**Hand-over after the customer visit: robot vacuum and mop with lidar and charging dock**

The buyer is a consumer brand that has its floor-care range made under contract. It wants a robot that maps a flat by lidar, vacuums and mops, and returns to a dock by itself. Its customers live with hard floors, rugs and pets. It plans 60,000 sets a year.

**What it must do**
- Pull 4,000 Pa, and clean its exhaust air to H13.
- Carry 300 ml of dust and 250 ml of water. The water should last 40 minutes of mopping, and none may run out while it is parked.
- Sweep along skirting boards.
- Drive at 0.25 m/s or more and, when vacuuming, cross sills of 16 mm.
- Notice furniture at a push of 5 N or less, and stop at stairs.
- Clean for an hour at normal suction, and be full again in six hours.

**Limits**
- It passes between chair legs 400 mm apart and under furniture with 110 mm of clearance.
- Robot and dock together stand out no more than 450 mm from the wall.
- Robot and dock weigh at most 4.5 kg.
- The battery stays under 100 Wh, for air freight.
- The dock takes the brand's own plug-in adapter: 20 V DC, 1.2 A, plug 5.5 x 2.1 mm.

**Handling**
- Emptying, filling, changing the cloth and freeing hair from the main brush need no tools.
- It lives indoors, with dust, hair, water and daily knocks.

**The maker** is a contract appliance factory with a toolroom, assembly lines and plastics presses; its suppliers cover castings, turned and sheet parts, wire, rubber, textiles, electronics, motors and extrusions.

## Design

## What the floor asks of it

I allow 3.92 kg for robot and dock, 0.2 kg of it for the dock. With 0.31 kg of water and dust the robot weighs about 4.0 kg, or 39.5 N.

- **Sill, wheels.** A tyre of radius 34 at a 16 mm edge has a lever of √(34² − 18²) = 28.8 mm. With 19.8 N on each wheel that is 0.57 N m.
- **Sill, nose.** The body must lift itself before the wheels arrive.
- **Knock.** ½ × 4.0 × 0.29² = 0.17 J.
- **Suction.** 4,000 Pa needs a fast impeller in a body under 110 mm high.

## Fitting everything under a lidar

The lidar looks out between 92 and 99 mm above the floor, and its cap ends at 108. The main brush lies just behind the drive axle, the battery in the nose, and dust and water in a drawer at the tail.

| Choice | Taken | Alternative | Why it loses |
|---|---|---|---|
| Battery, 0.40 kg | 83.5 mm ahead of the axle | As far behind it | Moves the centre of mass back 0.40 × 167 / 4.0 = 17 mm. I estimate it 15 mm ahead, so the nose would lift |
| Blower | Flat unit over the brush deck | Housing twice as tall, 28 mm | With its motor, which stands 7.6 mm above the housing, it needs 36 mm. Only 32 mm lie between deck well and top cover. Beside the bin, 62 mm of width costs 62 × 42.5 × 57 = 150 ml of dust room |
| Drive wheels | Sprung arms, 28 mm of drop | Fixed wheels | The belly clears the floor by 10 mm. Grounded on a 16 mm sill, the tyres would hang at least 6 mm in the air |
| Dust and water | One bin with a shared wall | Two containers | A second wall and a gap, 3 × 190 × 57 mm, cost 32 ml; tank and dust room have about 27 ml to spare between them |
| Water feed | Peristaltic pump | Wick | A wick keeps running when parked; the pump pinches its tube shut |

## Getting over the sill

Each wheel hangs on a trailing arm that is also its gearbox. Four spur stages give 63:1. A 5,200 rpm motor then turns the wheel at 82 rpm, or 0.29 m/s. Its 4 mN m become 0.2 N m after losses, with 0.6 at peak. The sill's 0.57 fits under the peak by only 5%.

At peak the last tooth pair carries 0.6 / 0.0144 = 42 N. On 5.4 mm of module 0.8, with a form factor of 0.3, that is 32 MPa. Whether the nylon pinion bears such peaks for life, moist and warm, has to be worked out.

The wheel spring presses the tyre down with about 8 N. Its rate is 0.37 N/mm, so at 6 mm of drop nearly 7 N remain.

The nose rides up in two steps. The bumper's foot and the strip screwed under it are bevelled at 35 degrees, from 14 to 18.8 mm. The caster's shell is nearly a ball of radius 19, which meets a 16 mm edge at a slope of 2.15. With 4.4 N on the caster it needs about 9 N of push before friction; the wheels give 2 × 0.2 / 0.034 = 12 N at their rating, and up to three times that at peak.

## Dirt from the edge to the bin

The main roller is 165 mm long in a 350 mm body, so two side brushes bring in the rest. Their bristles reach 186 mm from the middle plane, 11 mm past the side. The roller's motor gives 12 mN m; a belt and one gear stage of 5.8:1 make that about 0.06 N m at 1,370 rpm. The deck pivots 65 mm ahead of the roller and floats up 4.5 degrees, or 5 mm, on carpet. A folded bellows follows it.

The impeller's rim runs at π × 0.055 × 433 = 75 m/s. With a pressure coefficient of 0.6, 0.6 × 1.2 × 75² gives 4,050 Pa. The H13 filter has 0.035 m² of pleated paper behind a screen and foam.

## Water, bumps and stairs

The pump gives 5 ml a minute. Troughs in the mop plate lead the water to the middle, then to two drip holes. The plate hangs on magnets.

The bumper slides 4 mm on four shoes, against two leaf springs. A vane on each side cuts a light beam after 2 mm. Six cliff sensors look down at the rim, and a switch over each arm reports a dropped wheel.

## Materials at 60,000 a year

| Pieces | Material | Process | What it asks of the shape |
|---|---|---|---|
| Chassis, bumper | PC-ABS | Injection moulding | Wells open downward; shut-off notches lean 3 degrees |
| Top and bottom covers, deck, guard, mop plate, dock | ABS | Injection moulding | Draft; slotted screw holes where the covers meet the chassis, for shrinkage |
| Lid, windows | PC | Injection moulding | Gates of the front and dock windows cut flush |
| Bin, its top and lid | Copolyester | Injection moulding; tub and top welded ultrasonically | An unbroken step joint round every room |
| Wheel arms and frames, roller drive case | PA6-GF30 | Injection moulding | 1.8 to 2.2 mm walls; arms and case hold the gear centres |
| Gears | Acetal against PA6 | Injection moulding | Gates clear of thrust faces |
| Tyres | TPU on acetal | Overmoulding | Eleven dovetail keys, as the two don't bond |
| Side brushes, roller blades | TPU | Overmoulding | Keyed hub; broad blade feet |
| Bellows, flap, plug | EPDM, silicone | Pressed; flap die-cut | Bellows strips off its mandrel |
| Gaskets, cloth | Foam, fabric | Die cutting | Flat shapes |
| Axles, caster stem and pin | C10C steel | Cold heading | Knurls on axles and pin |
| Springs, bails, contacts | Spring steel, stainless, bronze | Coiling, bending, stamping | Open bends |

Motors, blower, lidar, battery, pump, sensors, bearings and H13 filter are bought.

## Power and leads

The pack holds 14.4 × 5.2 = 75 Wh. Charging at 1.1 A takes 4.7 hours plus the taper, and at 16.8 V puts 18.5 W into the pack, which leaves 5.5 W of the adapter's 24 W for losses. Two sprung dock contacts meet plates beside the caster. Sprung pins carry the current on from there, so the bottom cover comes off without leads.

The main board lies over the battery under a splash cover. Leads run over the wheel frames and along the board's edges, with slack at the arms and the deck. A 200 mm loop lets the top cover be laid aside.

## Building and opening it

1. Wheel modules, deck, bumper, bin and dock are built apart.
2. Most wired sensors, wheel modules and side drives go into the open chassis, then deck, blower, board and lidar.
3. The bin slides in, the bumper is hung and the top cover goes on. Eight screws from below hold it.
4. Battery and bottom cover follow, then bumper retainer, roller, guard and side brushes.

The bin has a sprung latch and the roller's guard two clips. To reach the battery, a repairer removes the side brushes and six screws.

## Check against the brief

| Target | Verdict |
|---|---|
| Chair legs 400, clearance 110 | Met: body 352 long, 350 wide, 108 high, which leaves 2 mm under the furniture; only soft bristles reach further |
| 450 from the wall | Met: 406. The jack sits in the dock's side, where any plug lies along the wall; behind the dock, a straight plug and the bend of its cord might need more than the 44 left |
| 4.5 kg | Met on the mass budget: 3.92 kg |
| 4,000 Pa, H13 | To be tested, with leakage round the filter |
| 300 ml of dust | Not shown: an estimated 310 ml is only 3% over, so the clear volume must be taken from the model; 1 mm off the tank would add 10. The chamber is 42.5 × 174 × 57.4 mm = 424 ml, less 7 for draft and a cut corner. The filter stack and the closed room over it take 22.6 × 70 × 57.4 mm = 91 ml; rails, flap and the lid's skirt and grip take about 16. A chamber 8 mm lower and 3 mm shallower would keep at most 260 clear, which is why bin, top cover and lidar stand as high as the furniture allows |
| 250 ml of water | Met, with little to spare: 5,150 mm² × 55.4 mm up to the filler's underside = 285 ml, less about 18 for latch pocket, draft and a magnet's seat, leaves 267 |
| 40 minutes of mopping | Met: about 15 ml stay below the tank's outlet, and (250 − 15) / 5 = 47 minutes |
| No water when parked | To be tested |
| Skirting boards | Reach met; pick-up to be tested |
| 0.25 m/s | Met: 0.29 at rated motor speed |
| 16 mm sill | Not shown: torque, grip and bump switches stay open, see below |
| Bump at 5 N | To be tested; estimate 3 N |
| Stairs | To be tested |
| One hour | To be tested: 75 Wh / 60 W = 75 minutes |
| Six hours' charge | To be tested; estimate five |
| Under 100 Wh; given adapter | Met: 75 Wh; matching jack |
| No tools | Met for bin, filling, cloth and roller |
| 60,000 a year | Suits the processes chosen; not costed |
| Mapping, return to the dock | To be tested |
| Dust, hair, water, knocks | To be tested; the bumper's stops must first be worked out for the 0.17 J |

**Open before release**
- A blower this flat is unusual at 4,000 Pa, so its supply must be settled first.
- A full tank draws the centre of mass back by about 10 mm, close to the axle. The mop's small roller and cloth then carry the tail if it tips back. With the plate off nothing does, so the balance must be worked out, and weight moved forward if it fails.
- The sill leaves little wheel torque in hand; gearing of up to 73:1 would add some and still give 0.25 m/s, if the nylon pinion bears the higher peaks. The edge asks for a grip of 28.8 / 18 = 1.6, more than plain friction gives, so the 3 mm tread blocks must hook over it.
- The nose rests on the bumper's bevel with 39.5 × 15 / 175 = 3.4 N. At a friction of 0.2 that pushes the bumper back with 3.6 N, which would trip the bump switches. Stiffer springs, still within 5 N, or a flatter bevel must prevent it.

design.py (build123d, millimetres) builds the pieces and their assembly, and ends with product, the parts list, where each made piece names the folder of its shop programs. Part 1 of 4:

FILE: design.py
"""Robot vacuum and mop with a lidar turret, nose first on its charging dock, with its combined dust and water bin. x is forward, y to its left."""

from functools import cache
from math import acos, atan2, cos, degrees, hypot, pi, radians, sin, sqrt, tan

from build123d import *


# Mouldings
WALL, DRAFT, SKIN_DRAFT = 2, 0.6, 1
LARGE = dict(boss=6.2, pilot=2.3, clear=3.2, depth=9.5)  # for tapping screws of 2.9
SMALL = dict(boss=4.8, pilot=1.75, clear=2.4, depth=7)  # for tapping screws of 2.2
COVE, RIB_COVE = WALL / 2, 0.7  # radii of the inside corners between walls, and at ribs and thin walls
SLOT, SHUT_OFF = 1, 3  # the covers' screw holes are so much longer than wide, for the scatter of shrinkage; degrees at which steel shuts on steel

# Body
RADIUS, HEIGHT = 175, 108
BELLY, HEM, FLOOR = 10, 17, 19.4  # underside, lower edge of the side walls, top of the chassis plate
BELLY_FLAT, BELLY_EDGE, BELLY_WALL = 114, 162, 2.6  # the underside rises between the two radii
SHOULDER, CEILING, LID_Z, RIM_Z, LID_TOP = 83, 84.2, 87, 88.5, 89.3
LID_R, RIM_R, SKIRT_WALL, SKIRT_X = 160, 165.5, 2.4, -15
NOSE_R, TAIL_R = 166.3, 172.2  # the chassis inside the bumper and inside the skirts
GRILLE_ANGLE, GRILLE_Z, GRILLE_BACK = 119, 50, 49
LABEL = (28, 65, 48)  # rating plate: from x, to x, half its width
UNDER_SCREWS = [(48, 70), (122, 82), (-48, 141)]
TOP_SCREWS = [(131, 38), (56, 81), (-27, 156.5), (-94, 123.5)]
ROOF_PROP, POST_TOP, LID_PEGS = (-10, 92), 78.5, [(-120, 0), (80, 0)]

# Bumper
BUMP, BUMPER_WALL, BUMPER_END, BUMPER_FOOT = 4, 2.6, -7.5, 16.8
RUB_R, RUB_TOP, RUB_END, WINDOW_BAND = 176.8, 26, 48, 2.2
RAMP_R, RAMP_SLOPE = 174, 0.7
PANE, OVAL, OVAL_ANGLE, OVAL_Z = 1.5, (17, 32), 78, 45
RETAINER_R, RETAINER_ANGLES, RETAINER_Z, BUMPER_BOSS_TOP = 170.2, (12, 40, 54, 84), 14, 24
RETAINER_SLOTS = (0, 0.8, 1, 1.5)  # the two middle screws locate the strip; the others lie in slots along it
VANE_Y, VANE_Z, FORK_X, FORK_Z, BEAM = 73, 65, 120, 60, 10  # a vane cuts its beam at half the bumper's travel
LEAF_X, LEAF_Y, LEAF_Z, LEAF_T, LEAF_W = 158.5, 28, 32, 0.25, 9
SHOE_W, SHOE_Z, SHOE_Y, SHOE_R, STOP_SHOE_Y = 8, (FLOOR + 0.1, FLOOR + 3), 82, 164.6, 160  # the four shoes on which it slides

# Turret and button
CAP_R, CAP_Z, COLLAR_R, COLLAR_TOP, TRIM_R, TURRET_BORE = 36.7, 99.3, 39, 92, 53.5, 31
CAP_POST, TURRET_SCREW = (32.6, 35.6, 1.7), 44
SEAT_R, SEAT_FLAT = 48, 44  # the turret's seat in the top cover has a flat that clears the lidar's pulley
LIDAR_Z, LIDAR_PULLEY_Y, LIDAR_BELT_Z, LIDAR_HEAD_R = 68, 54, 80.2, 28.5
LIDAR_SCREWS = [(30, -29), (-30, -29), (24, 48), (-24, 48)]
BUTTON_X, BUTTON, KEY_PITCH, KEY_BOARD_Z = 114, (44, 15), 26, 78
KEY_SCREWS, KEY_TRAVEL, BUTTON_PLAY = [(BUTTON_X, 14.5), (BUTTON_X, -14.5)], 0.25, 0.3

# Wheel modules; across the robot all sizes are distances from its middle plane
WHEEL_R, WHEEL_IN, WHEEL_OUT, TREAD, BLOCKS, WHEEL_RIM = 34, 107, 127, 3, 22, 28.2
RIM_KEY, AXLE_END = (12, 1.2), (4.5, 118)  # length and height of the keys under the tyre; diameter and end of the axle's wheel seat
ARM, DROP = 51, 33  # pivot to axle; degrees through which the arm falls
ARM_IN, ARM_SPLIT, ARM_OUT, ARM_WALL, SLEEVE_R, SLEEVE_END = 129, 144, 146, 1.8, 14.4, 102
JOURNAL, END_PLAY = 28.3, 0.2  # the sleeve turns in this bore, and its end bears on the saddle's lip
STAGES = [(0.5, 12, 33), (0.6, 13, 36), (0.7, 13, 39), (0.8, 13, 36)]  # module, pinion, wheel: 63 to 1
PLANES = [(131.6, 137), (137.6, 143)]  # the two layers of teeth
SHIFT, BACKLASH, TRAIN_RISE = 0.3, 0.16, 22
THRUST_D, GEAR_GATE, GATE_LUG = 4.4, 3, 6.5  # the gears run on thrust faces of this size, and are gated at radii outside them
ARM_SCREWS = [(-28, -15), (-44, 21.5), (-3, 24.5)]
STOP_PIN, STOP_PIN_D, PIVOT_D, SPRING_LUG = (-26, 6), 6, 8, (-1.5, 36.5)
MOTOR_HOLES, MOTOR_TURN = [(8.5, 0), (-8.5, 0)], 8  # face of a 370 motor
FRAME, FRAME_TOP = (-39.5, 68.8, 103.5, 150.8), 72
FRAME_SCREWS, FRAME_SEAT = [(-4, 155.5), (-45, 113), (74.3, 112)], 27
SPRING_Y, SPRING_ANCHOR = 137.5, -31
LIFT_SWITCH, LIFT_Y, LIFT_STROKE, CAM_R = (47, 52), 118, 2, 16.1  # the arm's cam trips it at 22 of the wheel's 28 of drop

# Caster and side brushes
CASTER_X, SOCKET_R, SOCKET_TOP, TRAIL, CASTER_R, STEM_D, STEM_TOP = 134, 23, 37, 6, 11.5, 5, 47
BOWL_R = 19
CLIP_Z, CLIP_BORE = STEM_TOP + 0.3, 4
BRUSH_AT, DOME_AT, BRUSH_ARM, BRUSH_REACH, BRUSH_Z = (102, 106), (96, 103), 43, 80, 5.1
BRUSH_TURN, GEARMOTOR_TURN, GEARMOTOR_EAR, GEARMOTOR_SEAT = {-1: -86, 1: -10}, 60, (-9, 16), 27

# Brush deck
ROLLER, CORE_R, CORE_ENDS, CHEVRON = (-22, 20.2), 11, (-77, 88), 4.5
BLADE_R, BRISTLE_R = ROLLER[1], ROLLER[1] + 0.6  # the blades touch the floor, the bristles bend on it
CHAMBER_R, DECK_ENDS, DECK_PIVOT, DECK_ARMS, FLOAT = 21.5, (-80, 96.5), (43, 26), (-34.2, 58.2), 4.5
WELL, WELL_TOP, PIVOT_ROOF, BAY_WALL, LARGE_WELLS = (-90.5, 36, 105.5), 52, 34, 2.5, 5  # the large wells have rounded corners
ROLLER_STAGE, PULLEYS, BELT_PITCH, IDLER_ANGLE = (0.8, 16, 28), (12, 40), 2, 28  # 5.8 to 1
ROLLER_MOTOR, DRIVE_SCREWS, DRIVE_SPLIT = (17.8, 31), [(-47, 22), (8, 15.8)], 97.2  # for a belt of 104
GUARD_LINE = [(2, 9.5), (-8, 4), (-40, 4), (-52, 7), (-69.5, 7)]
GUARD_T, GUARD_HALF, MOUTH, BAILS, LATCH_Y = 1.6, 101, (-41, -4, -78, 89), (-21, 35), 49
BAIL_Z, BAIL_BEND = 2.6, 1.5
HOOKS, HOOK_BAR = (-58, 75), (2.3, 4.3, 12.9, 15.9)  # the guard's front hooks, and the bars that they hang on
THROAT, THROAT_AT, THROAT_END, THROAT_ROOT = (66, 20), (2, 31), -54, -46.2
DUCT_MOUTH, FOLDS, CUFF_BEAD, CUFF_END = -80, 4, THROAT_END + 2.4, THROAT_ROOT - 0.6  # the bellows between the two
TUFT_D, TUFT_L, TUFT_PITCH, TUFT_HOLE, BLADE_FOOT = 2.5, 10.8, 8, 4.5, (4, 1.2)
GATE_PIP = (1.5, BRISTLE_R - TUFT_L + TUFT_HOLE)

# Air
BLOWER_AT, BLOWER_R, BLOWER_Z, BLOWER_EARS, BLOWER_SEAT = (-56, -74), 31, 54, (15, 100, -35), 58.5
PAD_T, PAD_SQUEEZED = 1.5, 1.2  # the blower's ears lie between two rubber pads
IMPELLER_D, BLOWER_RPM = 55, 26000  # 75 m/s at the rim, for 4000 Pa
BLOWER_CLAMP = BLOWER_SEAT + 2 * PAD_SQUEEZED + WALL
OUTLET, DUCT_SCREWS = (-94, -58, 26, 47), [(-81, -42), (-81, 50)]
SNOUT, SNOUT_END = (-86, -65, 54, 68), -112

# Bin and mop
BIN_X, BIN_HALF, BIN_R, BIN_FOOT, BIN_SEAM, BIN_TOP = -92.5, 116, 174.3, 19.6, 64, 81
TANK_X, PUMP_Y, FILTER_Y, FILTER_TOP, FILL_AT = -138, 61, (-110, -40), 74, (-149.5, 52)
TANK_NOOK = (-116, 86)  # the tank reaches forward to this corner of the pump's bay, and holds 250 ml
H13_DEPTH, PLEAT = 14, 2  # 0.035 m2 of paper, which passes 8 l/s at 1200 Pa
H13_X = BIN_X - 5.1 - H13_DEPTH
FOAM_X, SCREEN_X = H13_X - 4, H13_X - 5.5  # rear faces of the three filters
SCREEN_SLOT, SCREEN_ROWS = (3.2, 14.6), (24.2, 40.2, 56.2)
FLAP, FLAP_ROOT = (66, 22.5, 46), 41  # the inlet's flap: width, foot and top
WELD_STEP, DIRECTOR = (0.9, 0.8), 0.5  # step joint on all the walls, and the energy director that melts into it
NIPPLE, PUMP_X = (78, BIN_FOOT + WALL + 3.5), (-113, -99)  # the tank's outlet, in y and z
LATCH_X, LATCH_HALF, LATCH_FLOOR, LATCH_STROKE, CATCH_X = -160, 14, BIN_SEAM + WALL, 2.6, -166
MAGNET_AT, NOZZLE_AT, CONTACT_AT, POLE_PITCH = (-127.5, 92), (-130, 70), (82, 43), 7
BIN_TELLTALE, MOP_TELLTALE, HALL = (BIN_X - 5.5, 108.5), (-88, -112), (8, 6, 3)  # magnets by which Hall switches find bin and mop
MOP_R, MOP_HALF, MOP_X, MOP_WING, MOP_Z, MOP_TOP = 171.5, 146, -74, -64.5, 3.2, 16.6
MOP_ROLLER, MOP_NOTCH = (-162, 6.6), (-151, 17)
HEM_W, HEM_T, BEAD_X, BEAD_D, BEAD_END = 9, 0.5, MOP_X - 4.8, 3.4, -140  # the bead of the cloth's hem slides into the plate from the left
TAPE, TAPE_AT, MOP_RIBS = (20, 80), (154, 24), (20, 50, 76, 115)  # tapes under the cloth's rear edge, at this radius and angle from the tail
PILE, BACKING, DRIP_Y, LANE = 1.6, 1, 66, 7.5

# Electrics
BATTERY, BATTERY_X, BATTERY_Z = (38, 135, 37.5), 83.5, 13.2
BATTERY_ROOF = BATTERY_Z + BATTERY[2] + 1.4  # over a foam pad of 2
PLUG_AT, PLUG, PLUG_Z, PLUG_BAY = (47, -52), (7.2, 12), (21, 28, 41), (WELL[1] + 0.3, 9.5, 30)  # the pack's plug, and its bay: back, half width and roof
BOARD, BOARD_Z, BOARD_T, SPLASH_Z = (48, 124, 62), 58, 1.6, 66.2
BOARD_SCREWS = [(70, 55), (70, -55), (117, 55), (117, -55)]
PLATE_AT, PLATE, PLATE_Z, PLATE_T, PLATE_TAB = (122, 43), (16, 19), 10.2, 0.4, 5
CHARGE_PIN, PLATE_TOP = (PLATE_AT[0] - 6.3, PLATE_AT[1]), PLATE_Z + WALL + 2 * PLATE_T  # a sprung pin meets each plate's rear tab, so that the bottom cover has no leads
CLIFFS, CLIFF_SOCKET = [(156, 21), (158.5, 60), (165, 106)], (-4, 0.4, 3.6)  # radius and angle; each one's socket stands through its well's roof
SOCKETS = {"left wheel": (58, 62), "left brush": (78, 62), "left sensors": (105, 62), "right wheel": (58, -62), "right brush": (78, -62), "right sensors": (105, -62),
           "pump": (48, 44), "speaker": (48, 32), "lidar": (48, 0), "roller": (48, -29), "blower": (48, -44), "dock": (124, 22), "front sensor": (124, 0),
           "battery": (89, 62), "keys": (80, 0), "bin": (48, 18), "mop and reset": (89, -62)}  # on the main board
LEAD_HOLE = 11  # in the roof of the deck's well; it passes the plugs of the roller motor and the pump
CARPET_AT, SPEAKER_AT = (124, -64), (-72, 135)
RESET_ALONG, RESET_Y = 101, -162.1  # the pinhole's place along the grille, and the seat of the switch behind it
EYE_SCREW, WALL_SENSOR_SCREW, WALL_SENSOR_SEAT = (CASTER_X, 14), (50, 156), 44

# Dock
DOCK_X, DOCK_BACK, DOCK_HALF, DOCK_TOP, DOCK_CORNER, DOCK_Z = 180, 232, 85, 94, 24, 1
RAMP = [(109, 5.6), (146, 11.4), (180, 13.6), (204, 16.5)]
DOCK_WINDOW = (203, 40, 77)
DOCK_POST, DOCK_FOOT_SCREW, DOCK_BOARD_SCREW, DOCK_BOARD_Z = (202, 66), (172, 63), (212, 30), 52
BEACON_X, BEACON_PITCH, BAFFLE, BAFFLE_WALL = 208, 8, (184.2, 211, 24, 5.4), 1.4  # the baffle's front, back, half width and clear height
LAMP_AT, LAMP = (217, -54), (2, 10)
CONTACT_ROOT, CONTACT_T, JACK_AT, JACK_Y = (165, 7.2), 0.5, (219, 13), 82  # the jack faces sideways, so that its plug lies along the wall

SIDES = (1, -1)  # left, right


def polar(r, angle, centre=(0, 0)):
    return centre[0] + r * cos(radians(angle)), centre[1] + r * sin(radians(angle))


def both(*points):
    """Each point and its twin on the other side."""
    return [(x, side * y) for x, y in points for side in SIDES]


def turned(point, angle, centre=(0, 0)):
    return polar(hypot(*point), degrees(atan2(point[1], point[0])) + angle, centre)


def bearing_to(a, b):
    return degrees(atan2(b[1] - a[1], b[0] - a[0]))


def centre_distance(module, pinion, wheel):
    return module * (pinion + wheel) / 2


def train_centres():
    """Motor, three gear pins and axle, about the arm's pivot."""
    first, second, third, fourth = (centre_distance(*stage) for stage in STAGES)
    pin_3 = polar(fourth, TRAIN_RISE, (-ARM, 0))
    pin_2 = polar(third, TRAIN_RISE, pin_3)
    span = hypot(*pin_2)
    pin_1 = polar(first, bearing_to((0, 0), pin_2) - degrees(acos((span**2 + first**2 - second**2) / (2 * span * first))))
    return [(0, 0), pin_1, pin_2, pin_3, (-ARM, 0)]


TRAIN = train_centres()
IDLER = polar(centre_distance(*ROLLER_STAGE), IDLER_ANGLE, ROLLER)
RETAINER_SCREWS = both(*(polar(RETAINER_R, angle) for angle in RETAINER_ANGLES))
STOP_SHOE_X, STOP_WEB_Y = polar(RETAINER_R, RETAINER_ANGLES[-1], (0, -SMALL["boss"] / 2 - 0.1))
BLOWER_SCREWS = [polar(BLOWER_R + 5, angle, BLOWER_AT) for angle in BLOWER_EARS]
GEARMOTOR_SCREWS = both(*(turned(ear, GEARMOTOR_TURN, BRUSH_AT) for ear in both(GEARMOTOR_EAR)))
CLIFF_PLACES = [Rot(0, 0, side * angle) * Pos(r, 0) for r, angle in CLIFFS for side in SIDES]
POLES = [(CONTACT_AT[0] + side * POLE_PITCH / 2, CONTACT_AT[1]) for side in SIDES]
MOTOR_SCREWS = [turned(hole, MOTOR_TURN) for hole in MOTOR_HOLES]
ROLLER_MOTOR_SCREWS = [polar(8, angle, ROLLER_MOTOR) for angle in (90, 270)]  # face of a 385 motor


# Sketches. Along z they lie in (x, y), along x in (y, z), along y in (x, z).


def rect(x0, x1, y0, y1, r=0):
    with BuildSketch() as sketch:
        with Locations(((x0 + x1) / 2, (y0 + y1) / 2)):
            RectangleRounded(abs(x1 - x0), abs(y1 - y0), r) if r else Rectangle(abs(x1 - x0), abs(y1 - y0))
    return sketch.sketch


def pair(x0, x1, y0, y1, r=0):
    return [rect(x0, x1, side * y0, side * y1, r) for side in SIDES]


def disc(at, d):
    with BuildSketch() as sketch:
        with Locations(at):
            Circle(d / 2)
    return sketch.sketch


def discs(points, d):
    return [disc(at, d) for at in points]


def oval(at, length, width, turn=0):
    with BuildSketch() as sketch:
        with Locations(at):
            SlotOverall(length, width, rotation=turn)
    return sketch.sketch


def slots(points, d):
    """Slots that point at the middle of their pattern: their flanks centre a cover, however it has shrunk."""
    middle = [sum(values) / len(points) for values in zip(*points)]
    return [oval(at, d + SLOT, d, bearing_to(middle, at)) for at in points]


def outline(*corners):
    """A polygon; a third number rounds that corner."""
    if sum(a[0] * b[1] - a[1] * b[0] for a, b in zip(corners, corners[1:] + corners[:1])) < 0:
        corners = corners[::-1]
    with BuildSketch() as sketch:
        Polygon(*(corner[:2] for corner in corners), align=None)
        for x, y, r in (corner for corner in corners if len(corner) == 3):
            fillet(sketch.vertices().sort_by_distance((x, y, 0))[0], r)
    return sketch.sketch


def sector(a0, a1, r=260):
    return outline((0, 0), *(polar(r, a0 + (a1 - a0) * k / 4) for k in range(5)))


def loop(a, ra, b, rb):
    """Two circles and the straight runs that join them."""
    way, lean = bearing_to(a, b), degrees(acos((ra - rb) / hypot(b[0] - a[0], b[1] - a[1])))
    with BuildSketch() as sketch:
        with BuildLine():
            ThreePointArc(polar(ra, way + lean, a), polar(ra, way + 180, a), polar(ra, way - lean, a))
            Line(polar(ra, way - lean, a), polar(rb, way - lean, b))
            ThreePointArc(polar(rb, way - lean, b), polar(rb, way, b), polar(rb, way + lean, b))
            Line(polar(rb, way + lean, b), polar(ra, way + lean, a))
        make_face()
    return sketch.sketch


def strip(line, thickness, radius):
    """The edge of a bent strip whose middle follows the line."""
    turns = [(bearing_to(b, c) - bearing_to(a, b) + 180) % 360 - 180 for a, b, c in zip(line, line[1:], line[2:])]
    ways = [bearing_to(a, b) for a, b in zip(line, line[1:])]
    faces = []
    for side in SIDES:
        half = side * thickness / 2
        bends = [(*polar(half / cos(radians(turn / 2)), way + turn / 2 + 90, at), radius + thickness * (turn * side < 0)) for at, way, turn in zip(line[1:], ways, turns)]
        faces.append([polar(half, ways[0] + 90, line[0]), *bends, polar(half, ways[-1] + 90, line[-1])])
    return outline(*faces[0], *faces[1][::-1])


def teeth(module, count, shift):
    """Involute spur teeth of 20 degrees, one of them on +x."""
    pitch, pressure = module * count / 2, radians(20)
    base, tip, root = pitch * cos(pressure), pitch + module * (1 + shift), pitch - module * (1.25 - shift)
    involute = lambda angle: tan(angle) - angle
    half = lambda r: degrees((pi / 2 + 2 * shift * tan(pressure) - BACKLASH / 2) / count + involute(pressure) - involute(acos(min(base / r, 1))))
    flank = (root, pitch + module * shift * 0.5, tip)
    edges = []
    for k in range(count):
        at = 360 * k / count
        rise, fall = ([Vector(polar(r, at + way * half(r))) for r in flank] for way in (-1, 1))
        edges += [Edge.make_three_point_arc(*rise), Edge.make_line(rise[2], fall[2]), Edge.make_three_point_arc(*fall[::-1]),
                  Edge.make_line(fall[0], polar(root, at + 360 / count - half(root)))]
    return Face(Wire(edges))


# Features. A drafted one has the sketch's size at a, and narrows toward b.

AXES = {"z": (Plane.XY, 1), "x": (Plane.YZ, 1), "y": (Plane.XZ, -1)}


def prism(sketches, a, b, along="z", draft=DRAFT):
    plane, way = AXES[along]
    a, b, solids = way * a, way * b, []
    for sketch in sketches if isinstance(sketches, list) else [sketches]:
        for face in sketch.faces():
            solid = Solid.extrude(Pos(0, 0, a) * face, (0, 0, b - a))
            if draft and abs(b - a) > 3:
                sides = [f for f in solid.faces() if abs(f.normal_at().Z) < 0.5]
                solid = solid.draft(sides, Plane((0, 0, a), z_dir=(0, 0, b - a)), draft)
            solids.append(plane.location * solid)
    return solids


def block(sketch, a, b, along="z", draft=DRAFT):
    return prism(sketch, a, b, along, draft)[0]


def notch(sketch, top, mouth=0):
    """A notch that widens from its top to its mouth, so that the mould's halves shut at a slant round it."""
    return block(sketch, top, mouth, draft=-SHUT_OFF)


def blended(sketches, r=COVE):
    """One outline of them all, with its inside corners rounded."""
    with BuildSketch() as sketch:
        add(sketches)
        offset(amount=r)
        offset(amount=-r)
    return sketch.sketch


def coved(room, r=COVE, roof=False):
    """The room, with its floor or its roof rounded into its walls."""
    return room.fillet(r, room.edges().group_by(Axis.Z)[-1 if roof else 0])


def roots(part, z, where=lambda at: True):
    """The corners in which walls, ribs and bosses stand on the face at that level."""
    level = part.edges().filter_by(lambda edge: all(abs((edge @ t).Z - z) < 0.001 for t in (0, 0.5, 1)) and where(edge @ 0.5))
    return level.filter_by(lambda edge: edge.is_interior)


def rooted(wall, r=COVE):
    """An upright wall, rib or post with a radius round its foot."""
    low, high = wall.bounding_box().min, wall.bounding_box().max
    sole = block(rect(low.X - 2 * r, high.X + 2 * r, low.Y - 2 * r, high.Y + 2 * r), low.Z, low.Z - 1)
    standing = wall + sole
    foot = standing.faces().filter_by(Plane.XY).sort_by(Axis.Z)[1].inner_wires()[0]
    return standing.fillet(r, foot.edges()) - sole


def spun(*profile, at=(0, 0)):
    """A profile of (radius, z) turned about an upright axis."""
    return Pos(*at) * Rot(0, 0, 180) * Solid.revolve(Plane.XZ.location * outline(*profile).face(), 360, Axis.Z)


def join(*solids):
    add(list(solids))


def cut(*solids):
    add(list(solids), mode=Mode.SUBTRACT)


def pad(sketches, a, b, along="z", draft=DRAFT):
    join(*prism(sketches, a, b, along, draft))


def pocket(sketches, a, b, along="z", draft=DRAFT):
    cut(*prism(sketches, a, b, along, draft))


def bore(points, d, a, b, along="z", lead=0):
    """Straight holes from a to b, with a lead-in chamfer at a."""
    solids = prism(discs(points, d), a, b, along, 0)
    if lead:
        plane, way = AXES[along]
        mouth, deep = way * a, way * (a + (lead if b > a else -lead))
        solids += [plane.location * spun((0, mouth), (d / 2 + lead, mouth), (d / 2, deep), (0, deep), at=at) for at in points]
    cut(*solids)


def flatted(d, across):
    """A shaft's section with one flat."""
    return disc((0, 0), d) & rect(-d, across - d / 2, -d, d)


def bosses(points, base, top, screw):
    """Screw bosses that stand on a wall at base; tall ones are stouter, and cored from the other side."""
    way, height = (1 if top > base else -1), abs(top - base)
    depth, wide = min(screw["depth"], height + 0.8), screw["boss"] + 1.4 * (height > 26) + 2 * height * tan(radians(DRAFT))
    pad(discs(points, wide), base, top)
    bore(points, screw["pilot"], top, top - way * depth, lead=0.3)
    if height > depth + 2:
        pocket(discs(points, wide - 2.6), base - way * (WALL + 1), top - way * (depth + 1.6))


def mirrored(part):
    with BuildPart() as twin:
        add(mirror(part, Plane.XY, mode=Mode.PRIVATE))
    return twin.part


# The skin


def skin_r(z):
    return RADIUS - (z - HEM) * tan(radians(SKIN_DRAFT))


def on_skin(angle, back):
    """The x of a place on the side, so far back from a bearing."""
    return turned((sqrt(skin_r(OVAL_Z) ** 2 - back**2), back), angle)[0]


@cache
def drum(inset):
    """The body's side and chamfered rim, or a surface that far inside them."""
    low, edge, top = BUMPER_FOOT - 2 * (inset > 0), SHOULDER - 0.4 * inset, RIM_Z - 0.7 * inset
    return spun((0, low), (skin_r(low) - inset, low), (skin_r(edge) - inset, edge), (169 - 0.6 * inset, top), (0, top))


@cache
def bumper_form(inset):
    """The drum with a shoulder whose crease falls toward the nose."""
    r, lean = skin_r(SHOULDER) - inset, 0.25
    return drum(inset) & spun((0, 0), (r + lean * SHOULDER, 0), (r - lean * 15, SHOULDER + 15), (0, SHOULDER + 15), at=(-4.4, 0))


def plan(inset=0):
    """Outline of the chassis: at the front it leaves the bumper its travel."""
    nose = disc((-BUMP, 0), 2 * (NOSE_R - inset)) & rect(SKIRT_X - inset, 200, -200, 200)
    return nose + (disc((0, 0), 2 * (TAIL_R - inset)) & rect(-200, SKIRT_X - inset, -200, 200))


def front_window(grow=0):
    half = [(139.5 + grow, 70.5 + grow, 2.9), (139.5 + grow, 64.3 - grow, 2.9), (120 + grow, 61.5 - grow, 12), (100 + grow, 29.5 - grow, 12)]
    return outline(*half, *((-y, z, r) for y, z, r in half[::-1]))


def laser_windows(grow=0):
    corners = [(42 - grow, 61 + grow), (83 + grow, 61 + grow), (73 + grow, 35 - grow), (38 - grow, 35 - grow)]
    return [outline(*((side * y, z, 4) for y, z in corners)) for side in SIDES]


def oval_window(grow=0):
    return oval((0, OVAL_Z), OVAL[1] + 2 * grow, OVAL[0] + 2 * grow, 90)


def dimples():
    """Five double rows of fading triangles at the bumper's end, in (x, z)."""
    shapes = []
    for column, size in enumerate((1.3, 1.15, 0.9, 0.7)):
        across, flip = on_skin(OVAL_ANGLE, 38 - 2.7 * column), (-1) ** column
        for z in (OVAL_Z + 3.5 + 8.7 * row for row in range(-2, 3)):
            for up in SIDES:
                mid, tip = z + 1.8 * up, size * up * flip
                shapes.append(outline((across - size, mid - tip), (across + size, mid - tip), (across, mid + tip)))
    return shapes


def bumper_room():
    return bumper_form(BUMPER_WALL)


def bumper_shoes():
    """Two carry the nose on the chassis's front ears."""
    half, in_wall = SHOE_W / 2, disc((0, 0), 2 * RADIUS - BUMPER_WALL)
    nose = [shoe - disc((0, 0), 2 * SHOE_R) for shoe in pair(0, 200, SHOE_Y - half, SHOE_Y + half)]
    return [shoe & in_wall for shoe in nose + pair(STOP_SHOE_X - half, STOP_SHOE_X + half, STOP_SHOE_Y, 200)]


def make_bumper():
    with BuildPart() as bumper:
        join(bumper_form(0))
        rub = spun((170, BUMPER_FOOT), (RUB_R, BUMPER_FOOT), (RUB_R - 0.2, RUB_TOP - 1.4), (174.5, RUB_TOP + 0.4), (170, RUB_TOP + 0.4))
        side_view = outline((RUB_END, 0), (200, 0), (200, RUB_TOP + 0.6), (RUB_END + 0.6, RUB_TOP + 0.6, 6))
        join(rub & block(side_view, -200, 200, "y", 0))
        cut(bumper_room(), block(disc((0, 0), 2 * RIM_R), CEILING - 1, RIM_Z + 1, draft=0))
        cut(spun((RAMP_R - 1, BUMPER_FOOT - RAMP_SLOPE), (RAMP_R + 4, BUMPER_FOOT - RAMP_SLOPE), (RAMP_R + 4, BUMPER_FOOT + 4 * RAMP_SLOPE)))
        pocket(rect(-200, BUMPER_END, -200, 200), HEM - 1, RIM_Z + 1, draft=-DRAFT)
        # rebate of the front window, the sunk band along its lower edge, and the openings behind it
        cut(block(front_window(0.1), 90, 180, "x", 0) - bumper_form(PANE))
        cut(block(front_window(WINDOW_BAND) & rect(-200, 200, 0, 67), 90, 180, "x", 0) - bumper_form(0.2))
        pocket([*laser_windows(-3), rect(-16, 16, 40, 58, 4)], 140, 180, "x", 0)
        for side in SIDES:
            opening, rebate = prism([Pos(on_skin(OVAL_ANGLE, 0) - 0.4, 0) * oval_window(grow) for grow in (0.15, 1.8)], side * 160, side * 180, "y", 0)
            cut(opening, rebate - drum(0.7), *Compound(prism(dimples(), side * 160, side * 180, "y", 0)).cut(drum(0.4)).solids())
        ties = [Rot(0, 0, side * angle) * rect(RETAINER_R, RETAINER_R + 3, -1.8, 1.8) for angle in RETAINER_ANGLES for side in SIDES]
        pad(discs(RETAINER_SCREWS, SMALL["boss"] + 0.1) + ties, BUMPER_BOSS_TOP, BUMPER_FOOT)
        pad(bumper_shoes(), *SHOE_Z)
        pad(pair(STOP_SHOE_X, STOP_SHOE_X + SHOE_W / 2, STOP_WEB_Y, RETAINER_R + 2), SHOE_Z[0], BUMPER_BOSS_TOP)  # webs that brace the two at the ends
        bore(RETAINER_SCREWS, SMALL["pilot"], BUMPER_FOOT, BUMPER_BOSS_TOP - 1, lead=0.3)
        # vanes for the bump switches
        join(*(vane & bumper_form(PANE + 0.5) for vane in prism([rect(side * VANE_Y - 1, side * VANE_Y + 1, VANE_Z - 0.4, VANE_Z + 4.4) for side in SIDES], 158, FORK_X + BEAM + BUMP / 2, "x")))
    return bumper.part


def make_front_window():
    with BuildPart() as window:
        join(bumper_form(0) & block(front_window(), 90, 180, "x", 0))
        cut(bumper_form(PANE))
        cut(*(seat - bumper_form(0.45) for seat in prism(laser_windows(), 140, 180, "x", 0)))
    return window.part


def make_side_window():
    with BuildPart() as window:
        join(block(oval_window(-0.3), 165, 180, "x", 0) & drum(1.2), block(oval_window(2), 165, 180, "x", 0) & drum(BUMPER_WALL))
        cut(drum(BUMPER_WALL + 1.2))
    return window.part


def retainer_holes(d):
    holes = [oval((RETAINER_R, 0), d + longer, d, 90) if longer else disc((RETAINER_R, 0), d) for longer in RETAINER_SLOTS]
    return [Rot(0, 0, side * angle) * hole for angle, hole in zip(RETAINER_ANGLES, holes) for side in SIDES]


def make_retainer():
    with BuildPart() as retainer:
        land = BUMPER_FOOT - 0.5
        join(spun((NOSE_R + 0.5, RETAINER_Z), (RAMP_R - (land - RETAINER_Z) / RAMP_SLOPE, RETAINER_Z), (RAMP_R, land), (RAMP_R, BUMPER_FOOT), (NOSE_R + 0.5, BUMPER_FOOT)))
        cut(spun((RETAINER_R - 0.9, RETAINER_Z), (RETAINER_R - 0.5, RETAINER_Z + 0.3), (RETAINER_R - 0.1, RETAINER_Z)))
        pocket(rect(-200, BUMPER_END, -200, 200), 0, HEM, draft=0)
        pocket(retainer_holes(4.6), RETAINER_Z, BUMPER_FOOT - 1.1)
        pocket(retainer_holes(SMALL["clear"] + 0.2), RETAINER_Z, BUMPER_FOOT)
    return retainer.part


def grille():
    """Sunk bars, their deeper panels, and the open slots, along the grille from its rear end; in (x, z)."""
    bars = [[(0, 12), (0, 16.2), (43, 16.2), (39.5, 12)], [(45, 5), (49, 9.2), (92, 9.2), (96, 5)],
            [(0, 5), (0, 9.2), (39.5, 9.2), (46, 16.2), (87, 16.2), (91, 12), (47.5, 12), (41, 5)]]
    panels = [[(2, 13), (2, 15.2), (19, 15.2), (17, 13)], [(2, 6), (2, 8.2), (14, 8.2), (12, 6)],
              [(47.5, 13), (49, 15.2), (68, 15.2), (70, 13)], [(71.5, 13), (69.5, 15.2), (86, 15.2), (88, 13)],
              [(48.5, 6), (50.5, 8.2), (71, 8.2), (73, 6)], [(74.5, 6), (72.5, 8.2), (91, 8.2), (93, 6)]]
    vents = [[(19.5, 12.7), (22, 15.5), (39.5, 15.5), (37.3, 12.7)], [(14.5, 5.7), (17, 8.5), (39, 8.5), (40, 5.7)]]
    middle = [[[(0, 2.1), (102, 2.1), (104, 0)]], [[(2, 1.1), (9, 1.1)], [(35, 1.1), (55, 1.1)], [(57, 1.1), (80, 1.1)]], [[(11, 0), (12.5, 1.4), (33, 1.4)]]]
    laid = lambda points, up: [(on_skin(GRILLE_ANGLE, GRILLE_BACK - along), GRILLE_Z + up * high) for along, high in points]
    return [[outline(*laid(row, up)) for row in rows for up in SIDES] + [outline(*laid(half, 1), *laid([p for p in half[::-1] if p[1]], -1)) for half in halves]
            for rows, halves in zip((bars, panels, vents), middle)]


def reset_x():
    return on_skin(GRILLE_ANGLE, GRILLE_BACK - RESET_ALONG)


def top_room():
    r = skin_r(HEM) - SKIRT_WALL
    return spun((0, HEM - 1), (r, HEM - 1), (r - 1, SHOULDER - 1.4), (169, CEILING), (0, CEILING))


def bin_opening():
    opening = block(rect(-200, -100, -BIN_HALF - 1, BIN_HALF + 1), HEM - 1, BIN_TOP + 0.4)
    return opening.fillet(2.6, opening.edges().group_by(Axis.Z)[-1].filter_by(Axis.X))


def top_screws():
    return both(*TOP_SCREWS)


def turret_seat(grow=0):
    return disc((0, 0), 2 * (SEAT_R + grow)) & rect(-RADIUS, RADIUS, -RADIUS, SEAT_FLAT + grow)


def make_top_cover():
    with BuildPart() as cover:
        join(drum(0) & block(rect(-200, SKIRT_X, -200, 200), HEM, RIM_Z + 1))
        cut(top_room(), bin_opening(), block(disc((0, 0), 2 * RIM_R), LID_Z, RIM_Z + 1))
        pad(disc((-BUMP, 0), 2 * RIM_R - 1), CEILING, LID_Z)
        bars, panels, vents = grille()  # they run straight across, as the mould's slides draw
        for side in SIDES:
            for sketches, depth in ((bars, 0.9), (panels, 1.35)):
                cut(*Compound(prism(sketches, side * 115, side * 180, "y", 0)).cut(drum(depth)).solids())
            pocket(vents, side * 115, side * 180, "y", 0)
        bore([(reset_x(), GRILLE_Z)], 1.8, -160, -180, "y")
        # under the lid: seat of the turret, bosses, the bin's catch and the rails that keep it level
        pad(turret_seat(WALL), CEILING, CEILING - WALL)
        pad(discs(top_screws(), LARGE["boss"]), CEILING, POST_TOP)
        pad([rect(CATCH_X - 2.4, CATCH_X, -LATCH_HALF, LATCH_HALF), *pair(TANK_X + 7, BIN_X - 1, 99.3, 100.7)], CEILING, BIN_TOP + 0.4)
        pocket(turret_seat(), LID_Z, CEILING)
        bore(top_screws(), LARGE["pilot"], POST_TOP, LID_Z, lead=0.3)
        bore([(0, 0)], 2 * TURRET_BORE, CEILING - WALL, CEILING)
        pocket(oval((BUTTON_X, 0), BUTTON[0] + 4.6, BUTTON[1] + 4.6), CEILING, LID_Z)
        turret_screws = [(side * TURRET_SCREW, 0) for side in SIDES]
        pad(discs(turret_screws, SMALL["boss"]), CEILING - WALL, CEILING - 7.5)
        bore(turret_screws, SMALL["pilot"], CEILING, CEILING - 7.5, lead=0.3)
        bosses(KEY_SCREWS, CEILING, KEY_BOARD_Z + BOARD_T, SMALL)
        pad([rect(-84, -82.6, -50, 100), rect(60, 61.4, -72, 72), rect(-82.6, 40, 78, 79.4)], CEILING, CEILING - 2.5)
        pocket([oval(LID_PEGS[0], 4.3 + 2 * SLOT, 4.3), disc(LID_PEGS[1], 4.3)], CEILING, LID_Z)
    return cover.part


def make_lid():
    with BuildPart() as lid:
        join(spun((48.8, LID_Z), (LID_R, LID_Z), (LID_R, LID_TOP - 0.6), (LID_R - 0.8, LID_TOP), (48.8, LID_TOP)))
        pocket(oval((BUTTON_X, 0), BUTTON[0] + 0.5, BUTTON[1] + 0.5), LID_Z, LID_TOP)
        pad(discs(LID_PEGS, 4), LID_Z, CEILING + 0.2)  # locating pegs
    return lid.part


def make_trim_ring():
    with BuildPart() as ring:
        join(spun((COLLAR_R + 0.4, LID_TOP), (47, LID_TOP), (47, LID_Z + 0.5), (48.6, LID_Z + 0.5), (48.6, LID_TOP), (TRIM_R, LID_TOP), (TRIM_R, LID_TOP + 1.3, 0.7), (COLLAR_R + 0.4, LID_TOP + 1.7)))
    return ring.part


def cap_posts(grow=0):
    inner, outer, half = CAP_POST
    return [Rot(0, 0, angle) * rect(inner - grow, outer + grow, -half - grow, half + grow) for angle in range(0, 360, 90)]


def make_turret_cap():
    with BuildPart() as cap:
        join(spun((0, HEIGHT), (34.2, HEIGHT), (CAP_R - 0.1, HEIGHT - 3), (CAP_R, CAP_Z + 1.7), (35.6, CAP_Z), (34, CAP_Z), (33.9, HEIGHT - 3.2), (32.8, HEIGHT - WALL), (0, HEIGHT - WALL)))
        cut(spun((32.6, HEIGHT), (33, HEIGHT - 0.35), (33.4, HEIGHT)))
        join(*(post & spun((0, 0), (35.6, 0), (35.6, HEIGHT - 3), (33, HEIGHT - 1), (0, HEIGHT - 1)) for post in prism(cap_posts(), HEIGHT - 1, COLLAR_TOP - 3)))
    return cap.part


def make_turret_collar():
    ears = [(side * TURRET_SCREW, 0) for side in SIDES]
    with BuildPart() as collar:
        join(spun((TURRET_BORE, CEILING), (TURRET_BORE + 0.1, COLLAR_TOP), (36.8, COLLAR_TOP), (COLLAR_R - 0.1, COLLAR_TOP - 1.6), (COLLAR_R, CEILING),
                  (COLLAR_R - 1.6, CEILING), (COLLAR_R - 1.7, COLLAR_TOP - 4.2), (TURRET_BORE + 1.7, COLLAR_TOP - 4.2), (TURRET_BORE + 1.6, CEILING)))
        pad([oval((side * (TURRET_SCREW - 1.8), 0), 9, 5.4) for side in SIDES], CEILING, LID_Z)
        bore(ears, SMALL["clear"], CEILING, LID_Z)
        pocket(cap_posts(-0.1), COLLAR_TOP, COLLAR_TOP - 3)
    return collar.part


def make_button():
    (length, width), flange = BUTTON, LID_Z - BUTTON_PLAY
    with BuildPart() as button:
        pad(oval((0, 0), length + 4, width + 4) & rect(-length / 2 - 1.2, length / 2 + 1.2, -width, width), flange - 1.2, flange)  # a flat at each end leaves the gate's vestige room
        pad(oval((0, 0), length, width), flange, LID_TOP + 0.6)
        chamfer(button.edges().group_by(Axis.Z)[-1], 0.6)
        pocket(oval((0, 0), length - 3, width - 3), flange - 1.2, LID_TOP - 1)
        pad(discs([(side * KEY_PITCH / 2, 0) for side in SIDES], 3), LID_TOP - 1, KEY_BOARD_Z + BOARD_T + 5)  # plungers
    return button.part


def belly(inset=0):
    """The underside's shallow cone with the two seats of the side brushes."""
    low, edge = BELLY + inset, HEM - WALL + inset * 0.8
    cone = spun((0, low), (BELLY_FLAT, low), (BELLY_EDGE, edge), (190, edge), (190, HEM + 1), (0, HEM + 1))
    dome = [(0, low - 1), (20, low - 1), (29 - inset / 4, low - 0.5), (33 - inset / 2, low + 0.4), (36 - inset, HEM + 0.5), (0, HEM + 0.5)]
    return cone.fuse(*(spun(*dome, at=at) for at in both(DOME_AT)))


def belly_room():
    return belly(BELLY_WALL) & block(plan(1.8) & rect(MOP_WING + 3.3, 200, -200, 200), HEM + 0.2, 0)


def plate_pads(grow=0):
    (x, y), (length, width) = PLATE_AT, PLATE
    return pair(x - length / 2 - grow, x + length / 2 + grow, y - width / 2 - grow, y + width / 2 + grow, max(grow, 0))


def plate_slots():
    (x, y), length = PLATE_AT, PLATE[0]
    return [slot for end in SIDES for slot in pair(x + end * (length / 2 - 2 * PLATE_T), x + end * (length / 2 + 0.6), y - 3.5, y + 3.5)]


def at_cliffs(sketch):
    return [place * sketch for place in CLIFF_PLACES]


def make_bottom_cover():
    screws, (x, z) = both(*UNDER_SCREWS), DECK_PIVOT
    with BuildPart() as cover:
        join(belly() & block(plan() & rect(MOP_WING + 1.5, 200, -200, 200), HEM, 0))
        cut(belly_room())
        join(*(cup & belly(0.5) for cup in prism(discs(screws, 10.2), BELLY, FLOOR)), *prism(discs(screws, 9.8), HEM, FLOOR))
        join(*(seat & belly(0.5) for seat in prism(at_cliffs(rect(-5, 5, -12, 12)), BELLY, HEM)))
        for face in (PLATE_Z + PLATE_T, HEM - 1.5):
            pad(plate_pads(3), BELLY + 3, face)
        pocket(plate_pads(1.5), HEM, PLATE_Z + PLATE_T + WALL, draft=3)
        pocket(plate_pads(3), PLATE_Z + PLATE_T, PLATE_Z - 2)
        pocket(plate_slots(), PLATE_Z, PLATE_Z + 2.9)
        cut(*(seam - belly(0.6) for seam in prism([disc(at, 71.5) - disc(at, 69) for at in both(DOME_AT)], BELLY - 1, HEM, draft=0)))
        pocket(discs(screws, 6.6), BELLY - 1, HEM)
        pocket(slots(screws, LARGE["clear"]), HEM, FLOOR)
        wheels = pair(-38, 43, WHEEL_IN - 2, ARM_IN + 1.5) + pair(-17, 59, ARM_IN - 2, ARM_OUT + 2)
        pocket([rect(-80, GUARD_LINE[0][0] + 0.8, -GUARD_HALF - 1, GUARD_HALF + 1), *wheels, disc((CASTER_X, 0), 2 * SOCKET_R)], BELLY - 2, FLOOR)
        pocket([*at_cliffs(rect(-3.7, 3.7, -10.2, 10.2)), disc(CARPET_AT, 9), *discs(both(BRUSH_AT), 11.5)], BELLY - 2, FLOOR)
        pocket(rect(LABEL[0] - 0.3, LABEL[1] + 0.3, -LABEL[2] - 0.3, LABEL[2] + 0.3, 4), BELLY, BELLY + 0.3)
        # saddles of the deck's pivots, rests of its arms, and ribs under the battery
        pad([rect(x - 2.5, x + 2.5, y + way * 1.9, y + way * 3.9) for y, way in zip(DECK_ARMS, (-1, 1))], BELLY + WALL, z - 2.6)
        pad([rect(8, 10, y - 4, y + 4) for y in DECK_ARMS], BELLY + WALL, 16)
        pad([rect(x - 0.7, x + 0.7, -55, 55) for x in (BATTERY_X - 12, BATTERY_X + 12)], BELLY + WALL, BATTERY_Z)
    return cover.part


def make_rating_plate():
    with BuildPart() as plate:
        pad(rect(LABEL[0], LABEL[1], -LABEL[2], LABEL[2], 4), 0, 0.3)
    return plate.part


# The dock


def tower(inset=0):
    form = block(rect(DOCK_X + inset, DOCK_BACK + 40, inset - DOCK_HALF, DOCK_HALF - inset, DOCK_CORNER - inset), DOCK_Z, DOCK_TOP - inset, draft=SKIN_DRAFT)
    form = form.fillet(10 - inset, form.edges().group_by(Axis.Z)[-1])
    return form & block(outline((100, 0), (DOCK_BACK - inset, 0), (DOCK_BACK - inset - 2.5, DOCK_TOP + 0.2 - inset, 3.5 - inset), (100, DOCK_TOP + 0.2 - inset)), -90, 90, "y", 0)


def dock_plan(inset, back):
    nose, half = RAMP[0][0] + inset, DOCK_HALF - inset
    foot = outline((back, -half), (back, half), (nose, half, 55 - inset), (nose, -half, 55 - inset))
    return foot - rect(60, 160 + inset, -24 - inset, 24 + inset, 18 + inset)


def dock_foot(inset=0, *blend):
    ramp = outline((100, 0), (100, RAMP[0][1] - 2 - inset), *((x, z - inset, *blend) for x, z in RAMP), (215, RAMP[-1][1] - inset), (215, 0))
    return block(dock_plan(inset, 214), DOCK_Z, 20, draft=SKIN_DRAFT) & block(ramp, -90, 90, "y", 0)


def dock_room():
    """The inside of tower and foot, with rounded corners."""
    shaft, foot = tower(WALL + 0.4), dock_foot(WALL + 0.4, 30)
    back = shaft.faces().filter_by(GeomType.PLANE).sort_by(Axis.X)[-1].edges().sort_by(Axis.Y)
    eaves = foot.edges().filter_by(lambda edge: (edge @ 0.5).Z > DOCK_Z + 1.5 and abs((edge % 0.5).X) > 0.1)
    return shaft.fillet(COVE, [back[0], back[-1]]) + foot.fillet(COVE, eaves)


def dock_window(grow=0):
    back, low, high = DOCK_WINDOW
    return block(rect(160, back + grow, low - grow, high + grow, 2), -90, 90, "y", 0)


def dock_notch():
    # for the jack; its sides lean, as the mould shuts on them
    return notch(rect(JACK_AT[0] - 6.8, JACK_AT[0] + 6.8, DOCK_HALF - 6, DOCK_HALF), JACK_AT[1] + 7)


def make_dock_shell():
    with BuildPart() as shell:
        join(tower(), dock_foot())
        cut(dock_room())
        cut(dock_window(0.1) - tower(1.2), dock_notch())
        pocket(rect(-40, 40, DOCK_BOARD_Z - 4, DOCK_BOARD_Z + 14, 3), DOCK_X - 1, DOCK_X + 8, "x", 0)
        pocket(pair(PLATE_AT[0] - 6, PLATE_AT[0] + 9, PLATE_AT[1] - 4.8, PLATE_AT[1] + 4.8, 1), DOCK_Z + 2.2, 12, draft=0)
        pocket(rect(197, 208, -72, -36, 1), DOCK_TOP, DOCK_TOP - 0.8)
        pocket(Pos(*LAMP_AT) * rect(-LAMP[0] / 2, LAMP[0] / 2, -LAMP[1] / 2, LAMP[1] / 2), DOCK_TOP, DOCK_TOP - WALL - 0.4)
        bosses(both(DOCK_POST), DOCK_TOP - WALL - 0.4, DOCK_TOP - 12, LARGE)
        bosses(both(DOCK_FOOT_SCREW), 11.2, 5, SMALL)
    return shell.part


def make_dock_window():
    with BuildPart() as window:
        join(tower() & dock_window())
        cut(tower(1.2))
    return window.part


# The chassis


def stop_pin_low():
    return WHEEL_R + turned(STOP_PIN, DROP)[1] - STOP_PIN_D / 2


def battery_well(grow=0):
    return rect(BATTERY_X - BATTERY[0] / 2 - 0.6 - grow, BATTERY_X + BATTERY[0] / 2 + 0.6 + grow, -BATTERY[1] / 2 - 1 - grow, BATTERY[1] / 2 + 1 + grow, 1 + grow)


def plug_plan(grow=0):
    return Pos(*PLUG_AT) * rect(-PLUG[0] / 2 - grow, PLUG[0] / 2 + grow, -PLUG[1] / 2 - grow, PLUG[1] / 2 + grow, 0.5)


def cliff_socket(grow=0):
    inner, outer, half = CLIFF_SOCKET
    return rect(inner - grow, outer + grow, -half - grow, half + grow, 0.4 + grow)

def wells(grow=0):
    """Rooms that open downward: brush deck, its pivots, battery and its plug, caster, cliff sensors and screw cups."""
    back, front, half = WELL
    start, inner = (FLOOR if grow == WALL else HEM - 1), grow - WALL
    return [block(rect(back if grow == WALL else back - 3, front + inner, -half - inner, half + inner), start, WELL_TOP + inner),
            block(rect(front - 6, DECK_PIVOT[0] + 7 + grow, DECK_ARMS[0] - 1.7 - grow, DECK_ARMS[1] + 1.7 + grow), start, PIVOT_ROOF + grow),
            block(battery_well(grow), start, BATTERY_ROOF + grow),
            block(rect(PLUG_BAY[0] - grow, BATTERY_X, PLUG_AT[1] - PLUG_BAY[1] - grow, PLUG_AT[1] + PLUG_BAY[1] + grow, 1 + grow), start, PLUG_BAY[2] + grow),
            block(disc((CASTER_X, 0), 2 * (SOCKET_R + grow)), start, SOCKET_TOP + grow),
            *prism(at_cliffs(rect(-4.5 - 0.75 * grow, 4.5 + 0.75 * grow, -11.3 - 0.75 * grow, 11.3 + 0.75 * grow)), start, HEM + 8 + grow),
            *prism(slots(both(*UNDER_SCREWS), 10.2 + 1.5 * grow), start, FLOOR + grow, draft=0)]


def well_mouth():
    """All that lies ahead of the leaning face round the deck well's rear opening, on which the mould shuts."""
    x, top = WELL[0] + 0.4, WELL_TOP + WALL
    return block(outline((x - (top - HEM) * tan(radians(SHUT_OFF)), HEM), (x, top), (100, top), (100, HEM)), -200, 200, "y", 0)


def leaf_screws():
    return [(side * LEAF_Y, LEAF_Z) for side in SIDES]


def make_chassis():
    back, front, half = WELL
    frame_y = FRAME[3]
    with BuildPart() as chassis:
        ears = [disc((-BUMP, 0), 2 * TAIL_R - 0.4) & sector(side * a, side * b) for a, b in ((26, 33), (64, 76)) for side in SIDES]
        pad([plan(), *ears], HEM, FLOOR)
        # rim behind the bumper, low under the sensors, and the laps behind the bumper's ends
        lean = (CEILING - 0.2 - FLOOR) * 0.55 / 56.6  # the rim's draft, at which the radius round its foot runs cleanly into the caster's well
        ring = spun((161.4, FLOOR), (164.2, FLOOR), (164.2 - lean, CEILING - 0.2), (161.4 + lean, CEILING - 0.2), at=(-BUMP, 0))
        rim = ring & block(rect(FRAME[1] + 8, 200, -200, 200), FLOOR, CEILING)
        join(rim - block(rect(100, 200, -83, 83), CEILING, SOCKET_TOP + 1), *(ring & lap for lap in prism(pair(-20.5, 4, 150, 170), FLOOR, CEILING - 4)))
        *large, caster = wells(WALL)[:LARGE_WELLS]
        join(caster)
        fillet(roots(chassis, FLOOR, lambda at: hypot(at.X + BUMP, at.Y) < 161.5), COVE)
        fillet(roots(chassis, FLOOR, lambda at: hypot(at.X + BUMP, at.Y) > 164), RIB_COVE)
        # bay of the bin, and the other wells
        bay = blended([rect(back, back + BAY_WALL, -BIN_HALF - 3.6, BIN_HALF + 3.6), *pair(-124, back + 1, BIN_HALF + 0.6, BIN_HALF + 3.6)])
        for wall in [rooted(block(bay, FLOOR, CEILING - 0.2, draft=0.55)) & drum(SKIRT_WALL + 0.6), *map(rooted, large)]:
            join(wall)
        fillet(roots(chassis, WELL_TOP, lambda at: abs(at.Y) < 1 and at.X < 0) + roots(chassis, PIVOT_ROOF + WALL, lambda at: DECK_ARMS[0] < at.Y < DECK_ARMS[1] and at.X < front + 1), COVE)
        for well in wells(WALL)[LARGE_WELLS:]:
            join(rooted(well, RIB_COVE) if well.center().X < 0 else well)
        x, z = DECK_PIVOT
        pad([rect(x - 4.4, x + 4.4, y + way * 2, y + way * 6.6) for y, way in zip(DECK_ARMS, (-1, 1))], FLOOR, z + 4.4)  # hoods over the deck's pivots
        # seats of the bumper springs and the bumper's stops
        pad(pair(LEAF_X - 8, LEAF_X, LEAF_Y - 2.2, LEAF_Y + 2.2), FLOOR, LEAF_Z + 3)
        pad(pair(LEAF_X - 2.5, LEAF_X + 0.2, LEAF_Y - 7, LEAF_Y + 6), FLOOR, LEAF_Z + LEAF_W / 2 + 1)
        pocket(pair(LEAF_X, LEAF_X + 5, LEAF_Y - 8, LEAF_Y + 16), LEAF_Z + 8, LEAF_Z - LEAF_W / 2 - 0.5, draft=0)
        for stop, way in ((STOP_SHOE_X + SHOE_W / 2, 1), (STOP_SHOE_X - SHOE_W / 2 - BUMP, -1)):
            pad(pair(stop, stop + way * 2.4, STOP_SHOE_Y - 2, STOP_SHOE_Y + 3.5), FLOOR, SHOE_Z[1])
        # saddles of the wheel arms
        pad(pair(ARM - 7, ARM + 7, frame_y - 3, frame_y), FLOOR, WHEEL_R)
        join(*(rooted(saddle, RIB_COVE) for saddle in prism(pair(front - 1, ARM + SLEEVE_R + 2.6, SLEEVE_END - END_PLAY - WALL, half), FLOOR, WHEEL_R)))
        pad(pair(ARM + STOP_PIN[0] - 4, ARM + STOP_PIN[0] + 8, frame_y - 3, frame_y), FLOOR, stop_pin_low())
        pad(rect(reset_x() - 4, reset_x() + 6, RESET_Y - 0.3, RESET_Y + 2.3), FLOOR, GRILLE_Z + 4)  # seat of the reset switch
        cut(*(coved(well, roof=True) for well in wells()[:LARGE_WELLS]), *wells()[LARGE_WELLS:])
        for side in SIDES:
            bore([(ARM, WHEEL_R)], PIVOT_D + 0.3, side * (frame_y + 1), side * (frame_y - 4), "y")
            bore([(ARM, WHEEL_R)], JOURNAL, side * (SLEEVE_END - END_PLAY), side * (half + 1), "y")
            bore([(ARM, WHEEL_R)], 25, side * (SLEEVE_END - 3), side * SLEEVE_END, "y")
        pocket([rect(-200, back, -BIN_HALF + 6, BIN_HALF - 6), *pair(-36.5, 44, half + 0.4, ARM_IN), *pair(-20, 62, ARM_IN - 1, frame_y - 3.2)], HEM, FLOOR + COVE, draft=0)
        join((well_mouth() & block(rect(back - 3, back + 1, -half, half), HEM, WELL_TOP + WALL)) - coved(wells()[0], roof=True))
        for y, way in zip(DECK_ARMS, (-1, 1)):
            cut(block(oval((x, z - 10), 25.3, 5.3, 90), y + way, y + way * 6, "y", 0) & block(rect(x - 4, x + 4, y, y + way * 5), HEM, z + 3))
        join(rooted(block(disc((CASTER_X, 0), 2 * STEM_D), SOCKET_TOP + WALL, STEM_TOP)))
        pad(disc((CASTER_X, 0), 2 * STEM_D), SOCKET_TOP + 1, SOCKET_TOP - 2.5)
        bore([(CASTER_X, 0)], STEM_D + 0.2, SOCKET_TOP - 2.5, STEM_TOP, lead=0.4)
        # hollow posts, up which the top cover's screws go from below, and two props under its middle
        rear_x, rear_y = TOP_SCREWS[-1]
        pad(slots(top_screws(), 9.7) + pair(rear_x - 4.6, rear_x + 4.6, BIN_HALF + 2, rear_y), FLOOR, POST_TOP + 1)
        pocket(slots(top_screws(), 7.1), HEM, POST_TOP - WALL)
        pocket(slots(top_screws(), LARGE["boss"] + 0.3), POST_TOP + 1, POST_TOP)
        chamfer([edge for face in chassis.faces().filter_by_position(Axis.Z, POST_TOP + 0.9, POST_TOP + 1.1).filter_by(Plane.XY) for wire in face.inner_wires() for edge in wire.edges()], 0.3)
        pocket(slots(top_screws(), LARGE["clear"]), POST_TOP - WALL, POST_TOP)
        join(*map(rooted, prism(discs(both(ROOF_PROP), 8), WELL_TOP, CEILING - 0.2)))
        pocket(discs(both(ROOF_PROP), 5), WELL_TOP - WALL, CEILING - WALL)
        bosses(both(*FRAME_SCREWS), FLOOR, FRAME_SEAT, LARGE)
        pad(discs(BOARD_SCREWS[:2], SMALL["boss"]), BATTERY_ROOF + 1, BOARD_Z)
        pad(discs(BOARD_SCREWS[:2], SMALL["boss"]), BATTERY_ROOF + 1, BATTERY_ROOF - 1)
        bore(BOARD_SCREWS[:2], SMALL["pilot"], BOARD_Z, BATTERY_ROOF + 0.1, lead=0.3)
        bosses(BOARD_SCREWS[2:], FLOOR, BOARD_Z, SMALL)
        bosses(both((FORK_X, VANE_Y)), FLOOR, FORK_Z, SMALL)
        bosses(GEARMOTOR_SCREWS, FLOOR, GEARMOTOR_SEAT, SMALL)
        bosses(both(WALL_SENSOR_SCREW), FLOOR, WALL_SENSOR_SEAT, SMALL)
        bosses(both(EYE_SCREW), SOCKET_TOP + WALL, STEM_TOP, SMALL)
        bosses(LIDAR_SCREWS, WELL_TOP, LIDAR_Z, SMALL)
        pad([oval(at, 9, 1.4, turn) for at in BLOWER_SCREWS for turn in (0, 90)], WELL_TOP, BLOWER_SEAT)
        bosses(BLOWER_SCREWS, WELL_TOP, BLOWER_CLAMP, SMALL)
        pad(discs(both(*UNDER_SCREWS), LARGE["boss"]), FLOOR + WALL, FLOOR + 10)
        bore(both(*UNDER_SCREWS), LARGE["pilot"], FLOOR, FLOOR + 8.5, lead=0.3)
        join(rooted(block(disc(SPEAKER_AT, 31), FLOOR, FLOOR + 3)))
        pocket(disc(SPEAKER_AT, 28.2), FLOOR + 3, FLOOR)
        bore(leaf_screws(), SMALL["pilot"], LEAF_X, LEAF_X - 7, "x")
        # ways for air, shafts and leads
        bore([BLOWER_AT], 35, WELL_TOP, WELL_TOP - WALL)
        bore(DUCT_SCREWS, SMALL["clear"], WELL_TOP, WELL_TOP - WALL)
        bore([(ROLLER_MOTOR[0], -40), (-81, CONTACT_AT[0])], LEAD_HOLE, WELL_TOP, WELL_TOP - WALL)
        pocket(plug_plan(1.15), PLUG_BAY[2], PLUG_BAY[2] + WALL)
        bore(both(BRUSH_AT), 11.5, HEM, FLOOR)
        bore([CARPET_AT], 10.1, FLOOR, HEM, lead=0.3)
        bore(both(CHARGE_PIN), 4.06, HEM, FLOOR, lead=0.3)
        pocket(at_cliffs(cliff_socket(0.3)), HEM + 8, HEM + 10)
    return chassis.part


def make_bumper_spring():
    with BuildPart() as spring:
        pad(strip(leaf_line(), LEAF_T, 2), -LEAF_W / 2, LEAF_W / 2, draft=0)
        bore([(0, 0)], SMALL["clear"], -1, 1, "x")
    return spring.part


def leaf_line():
    """Middle of the leaf from its screw outward; the knee presses on the bumper."""
    return [(LEAF_T / 2, -5), (LEAF_T / 2, 8), (3.4, 31), (0.9, 34.5)]


def make_charge_plate():
    half, over = PLATE[0] / 2 - PLATE_T / 2, WALL + 1.5 * PLATE_T
    return charge_plate([(half, over), (half - (PLATE_TAB - over + 0.26), over)])


def charge_plate(tab):
    """tab: the middle line of each tab, which is bent over inside the bottom cover."""
    length, width = PLATE
    with BuildPart() as plate:
        line = [(tab[0][0], PLATE_T / 2), *tab]
        pad(strip([(-x, z) for x, z in line[::-1]] + line, PLATE_T, PLATE_T), -3, 3, "y", 0)
        pad(rect(-length / 2 + 1.6, length / 2 - 1.6, -4, 4), 0, PLATE_T)
        pad(pair(-length / 2, length / 2, 4, width / 2, 0.5), 0, PLATE_T)
    return plate.part


# Wheel modules. Arms, covers and gears lie in (x, z) about the pivot, with their z across the robot


def arm_lobes(grow=0):
    """Round rooms about the motor, the three pins and the axle, and one that fills the arm's lower edge."""
    tips = [SLEEVE_R - ARM_WALL - 0.7] + [module * (wheel / 2 + 1 - SHIFT) for module, _, wheel in STAGES]
    return [disc(at, 2 * (tip + 0.7 + grow)) for at, tip in zip(TRAIN, tips)] + [disc((-19, 0), 2 * (11.5 + grow))]


def spring_lug():
    x, z = SPRING_LUG
    return outline((x - 2, 24), (x + 7, 12), (x + 10, 12), (x + 4, z + 3, 1), (x - 2, z + 3, 1))


def lift_cam():
    return outline(*(polar(r, angle) for r, angle in ((13.2, 44), (CAM_R, 46), (CAM_R, 52), (CAM_R, 58), (SLEEVE_R - 0.4, 74), (13.2, 74))))
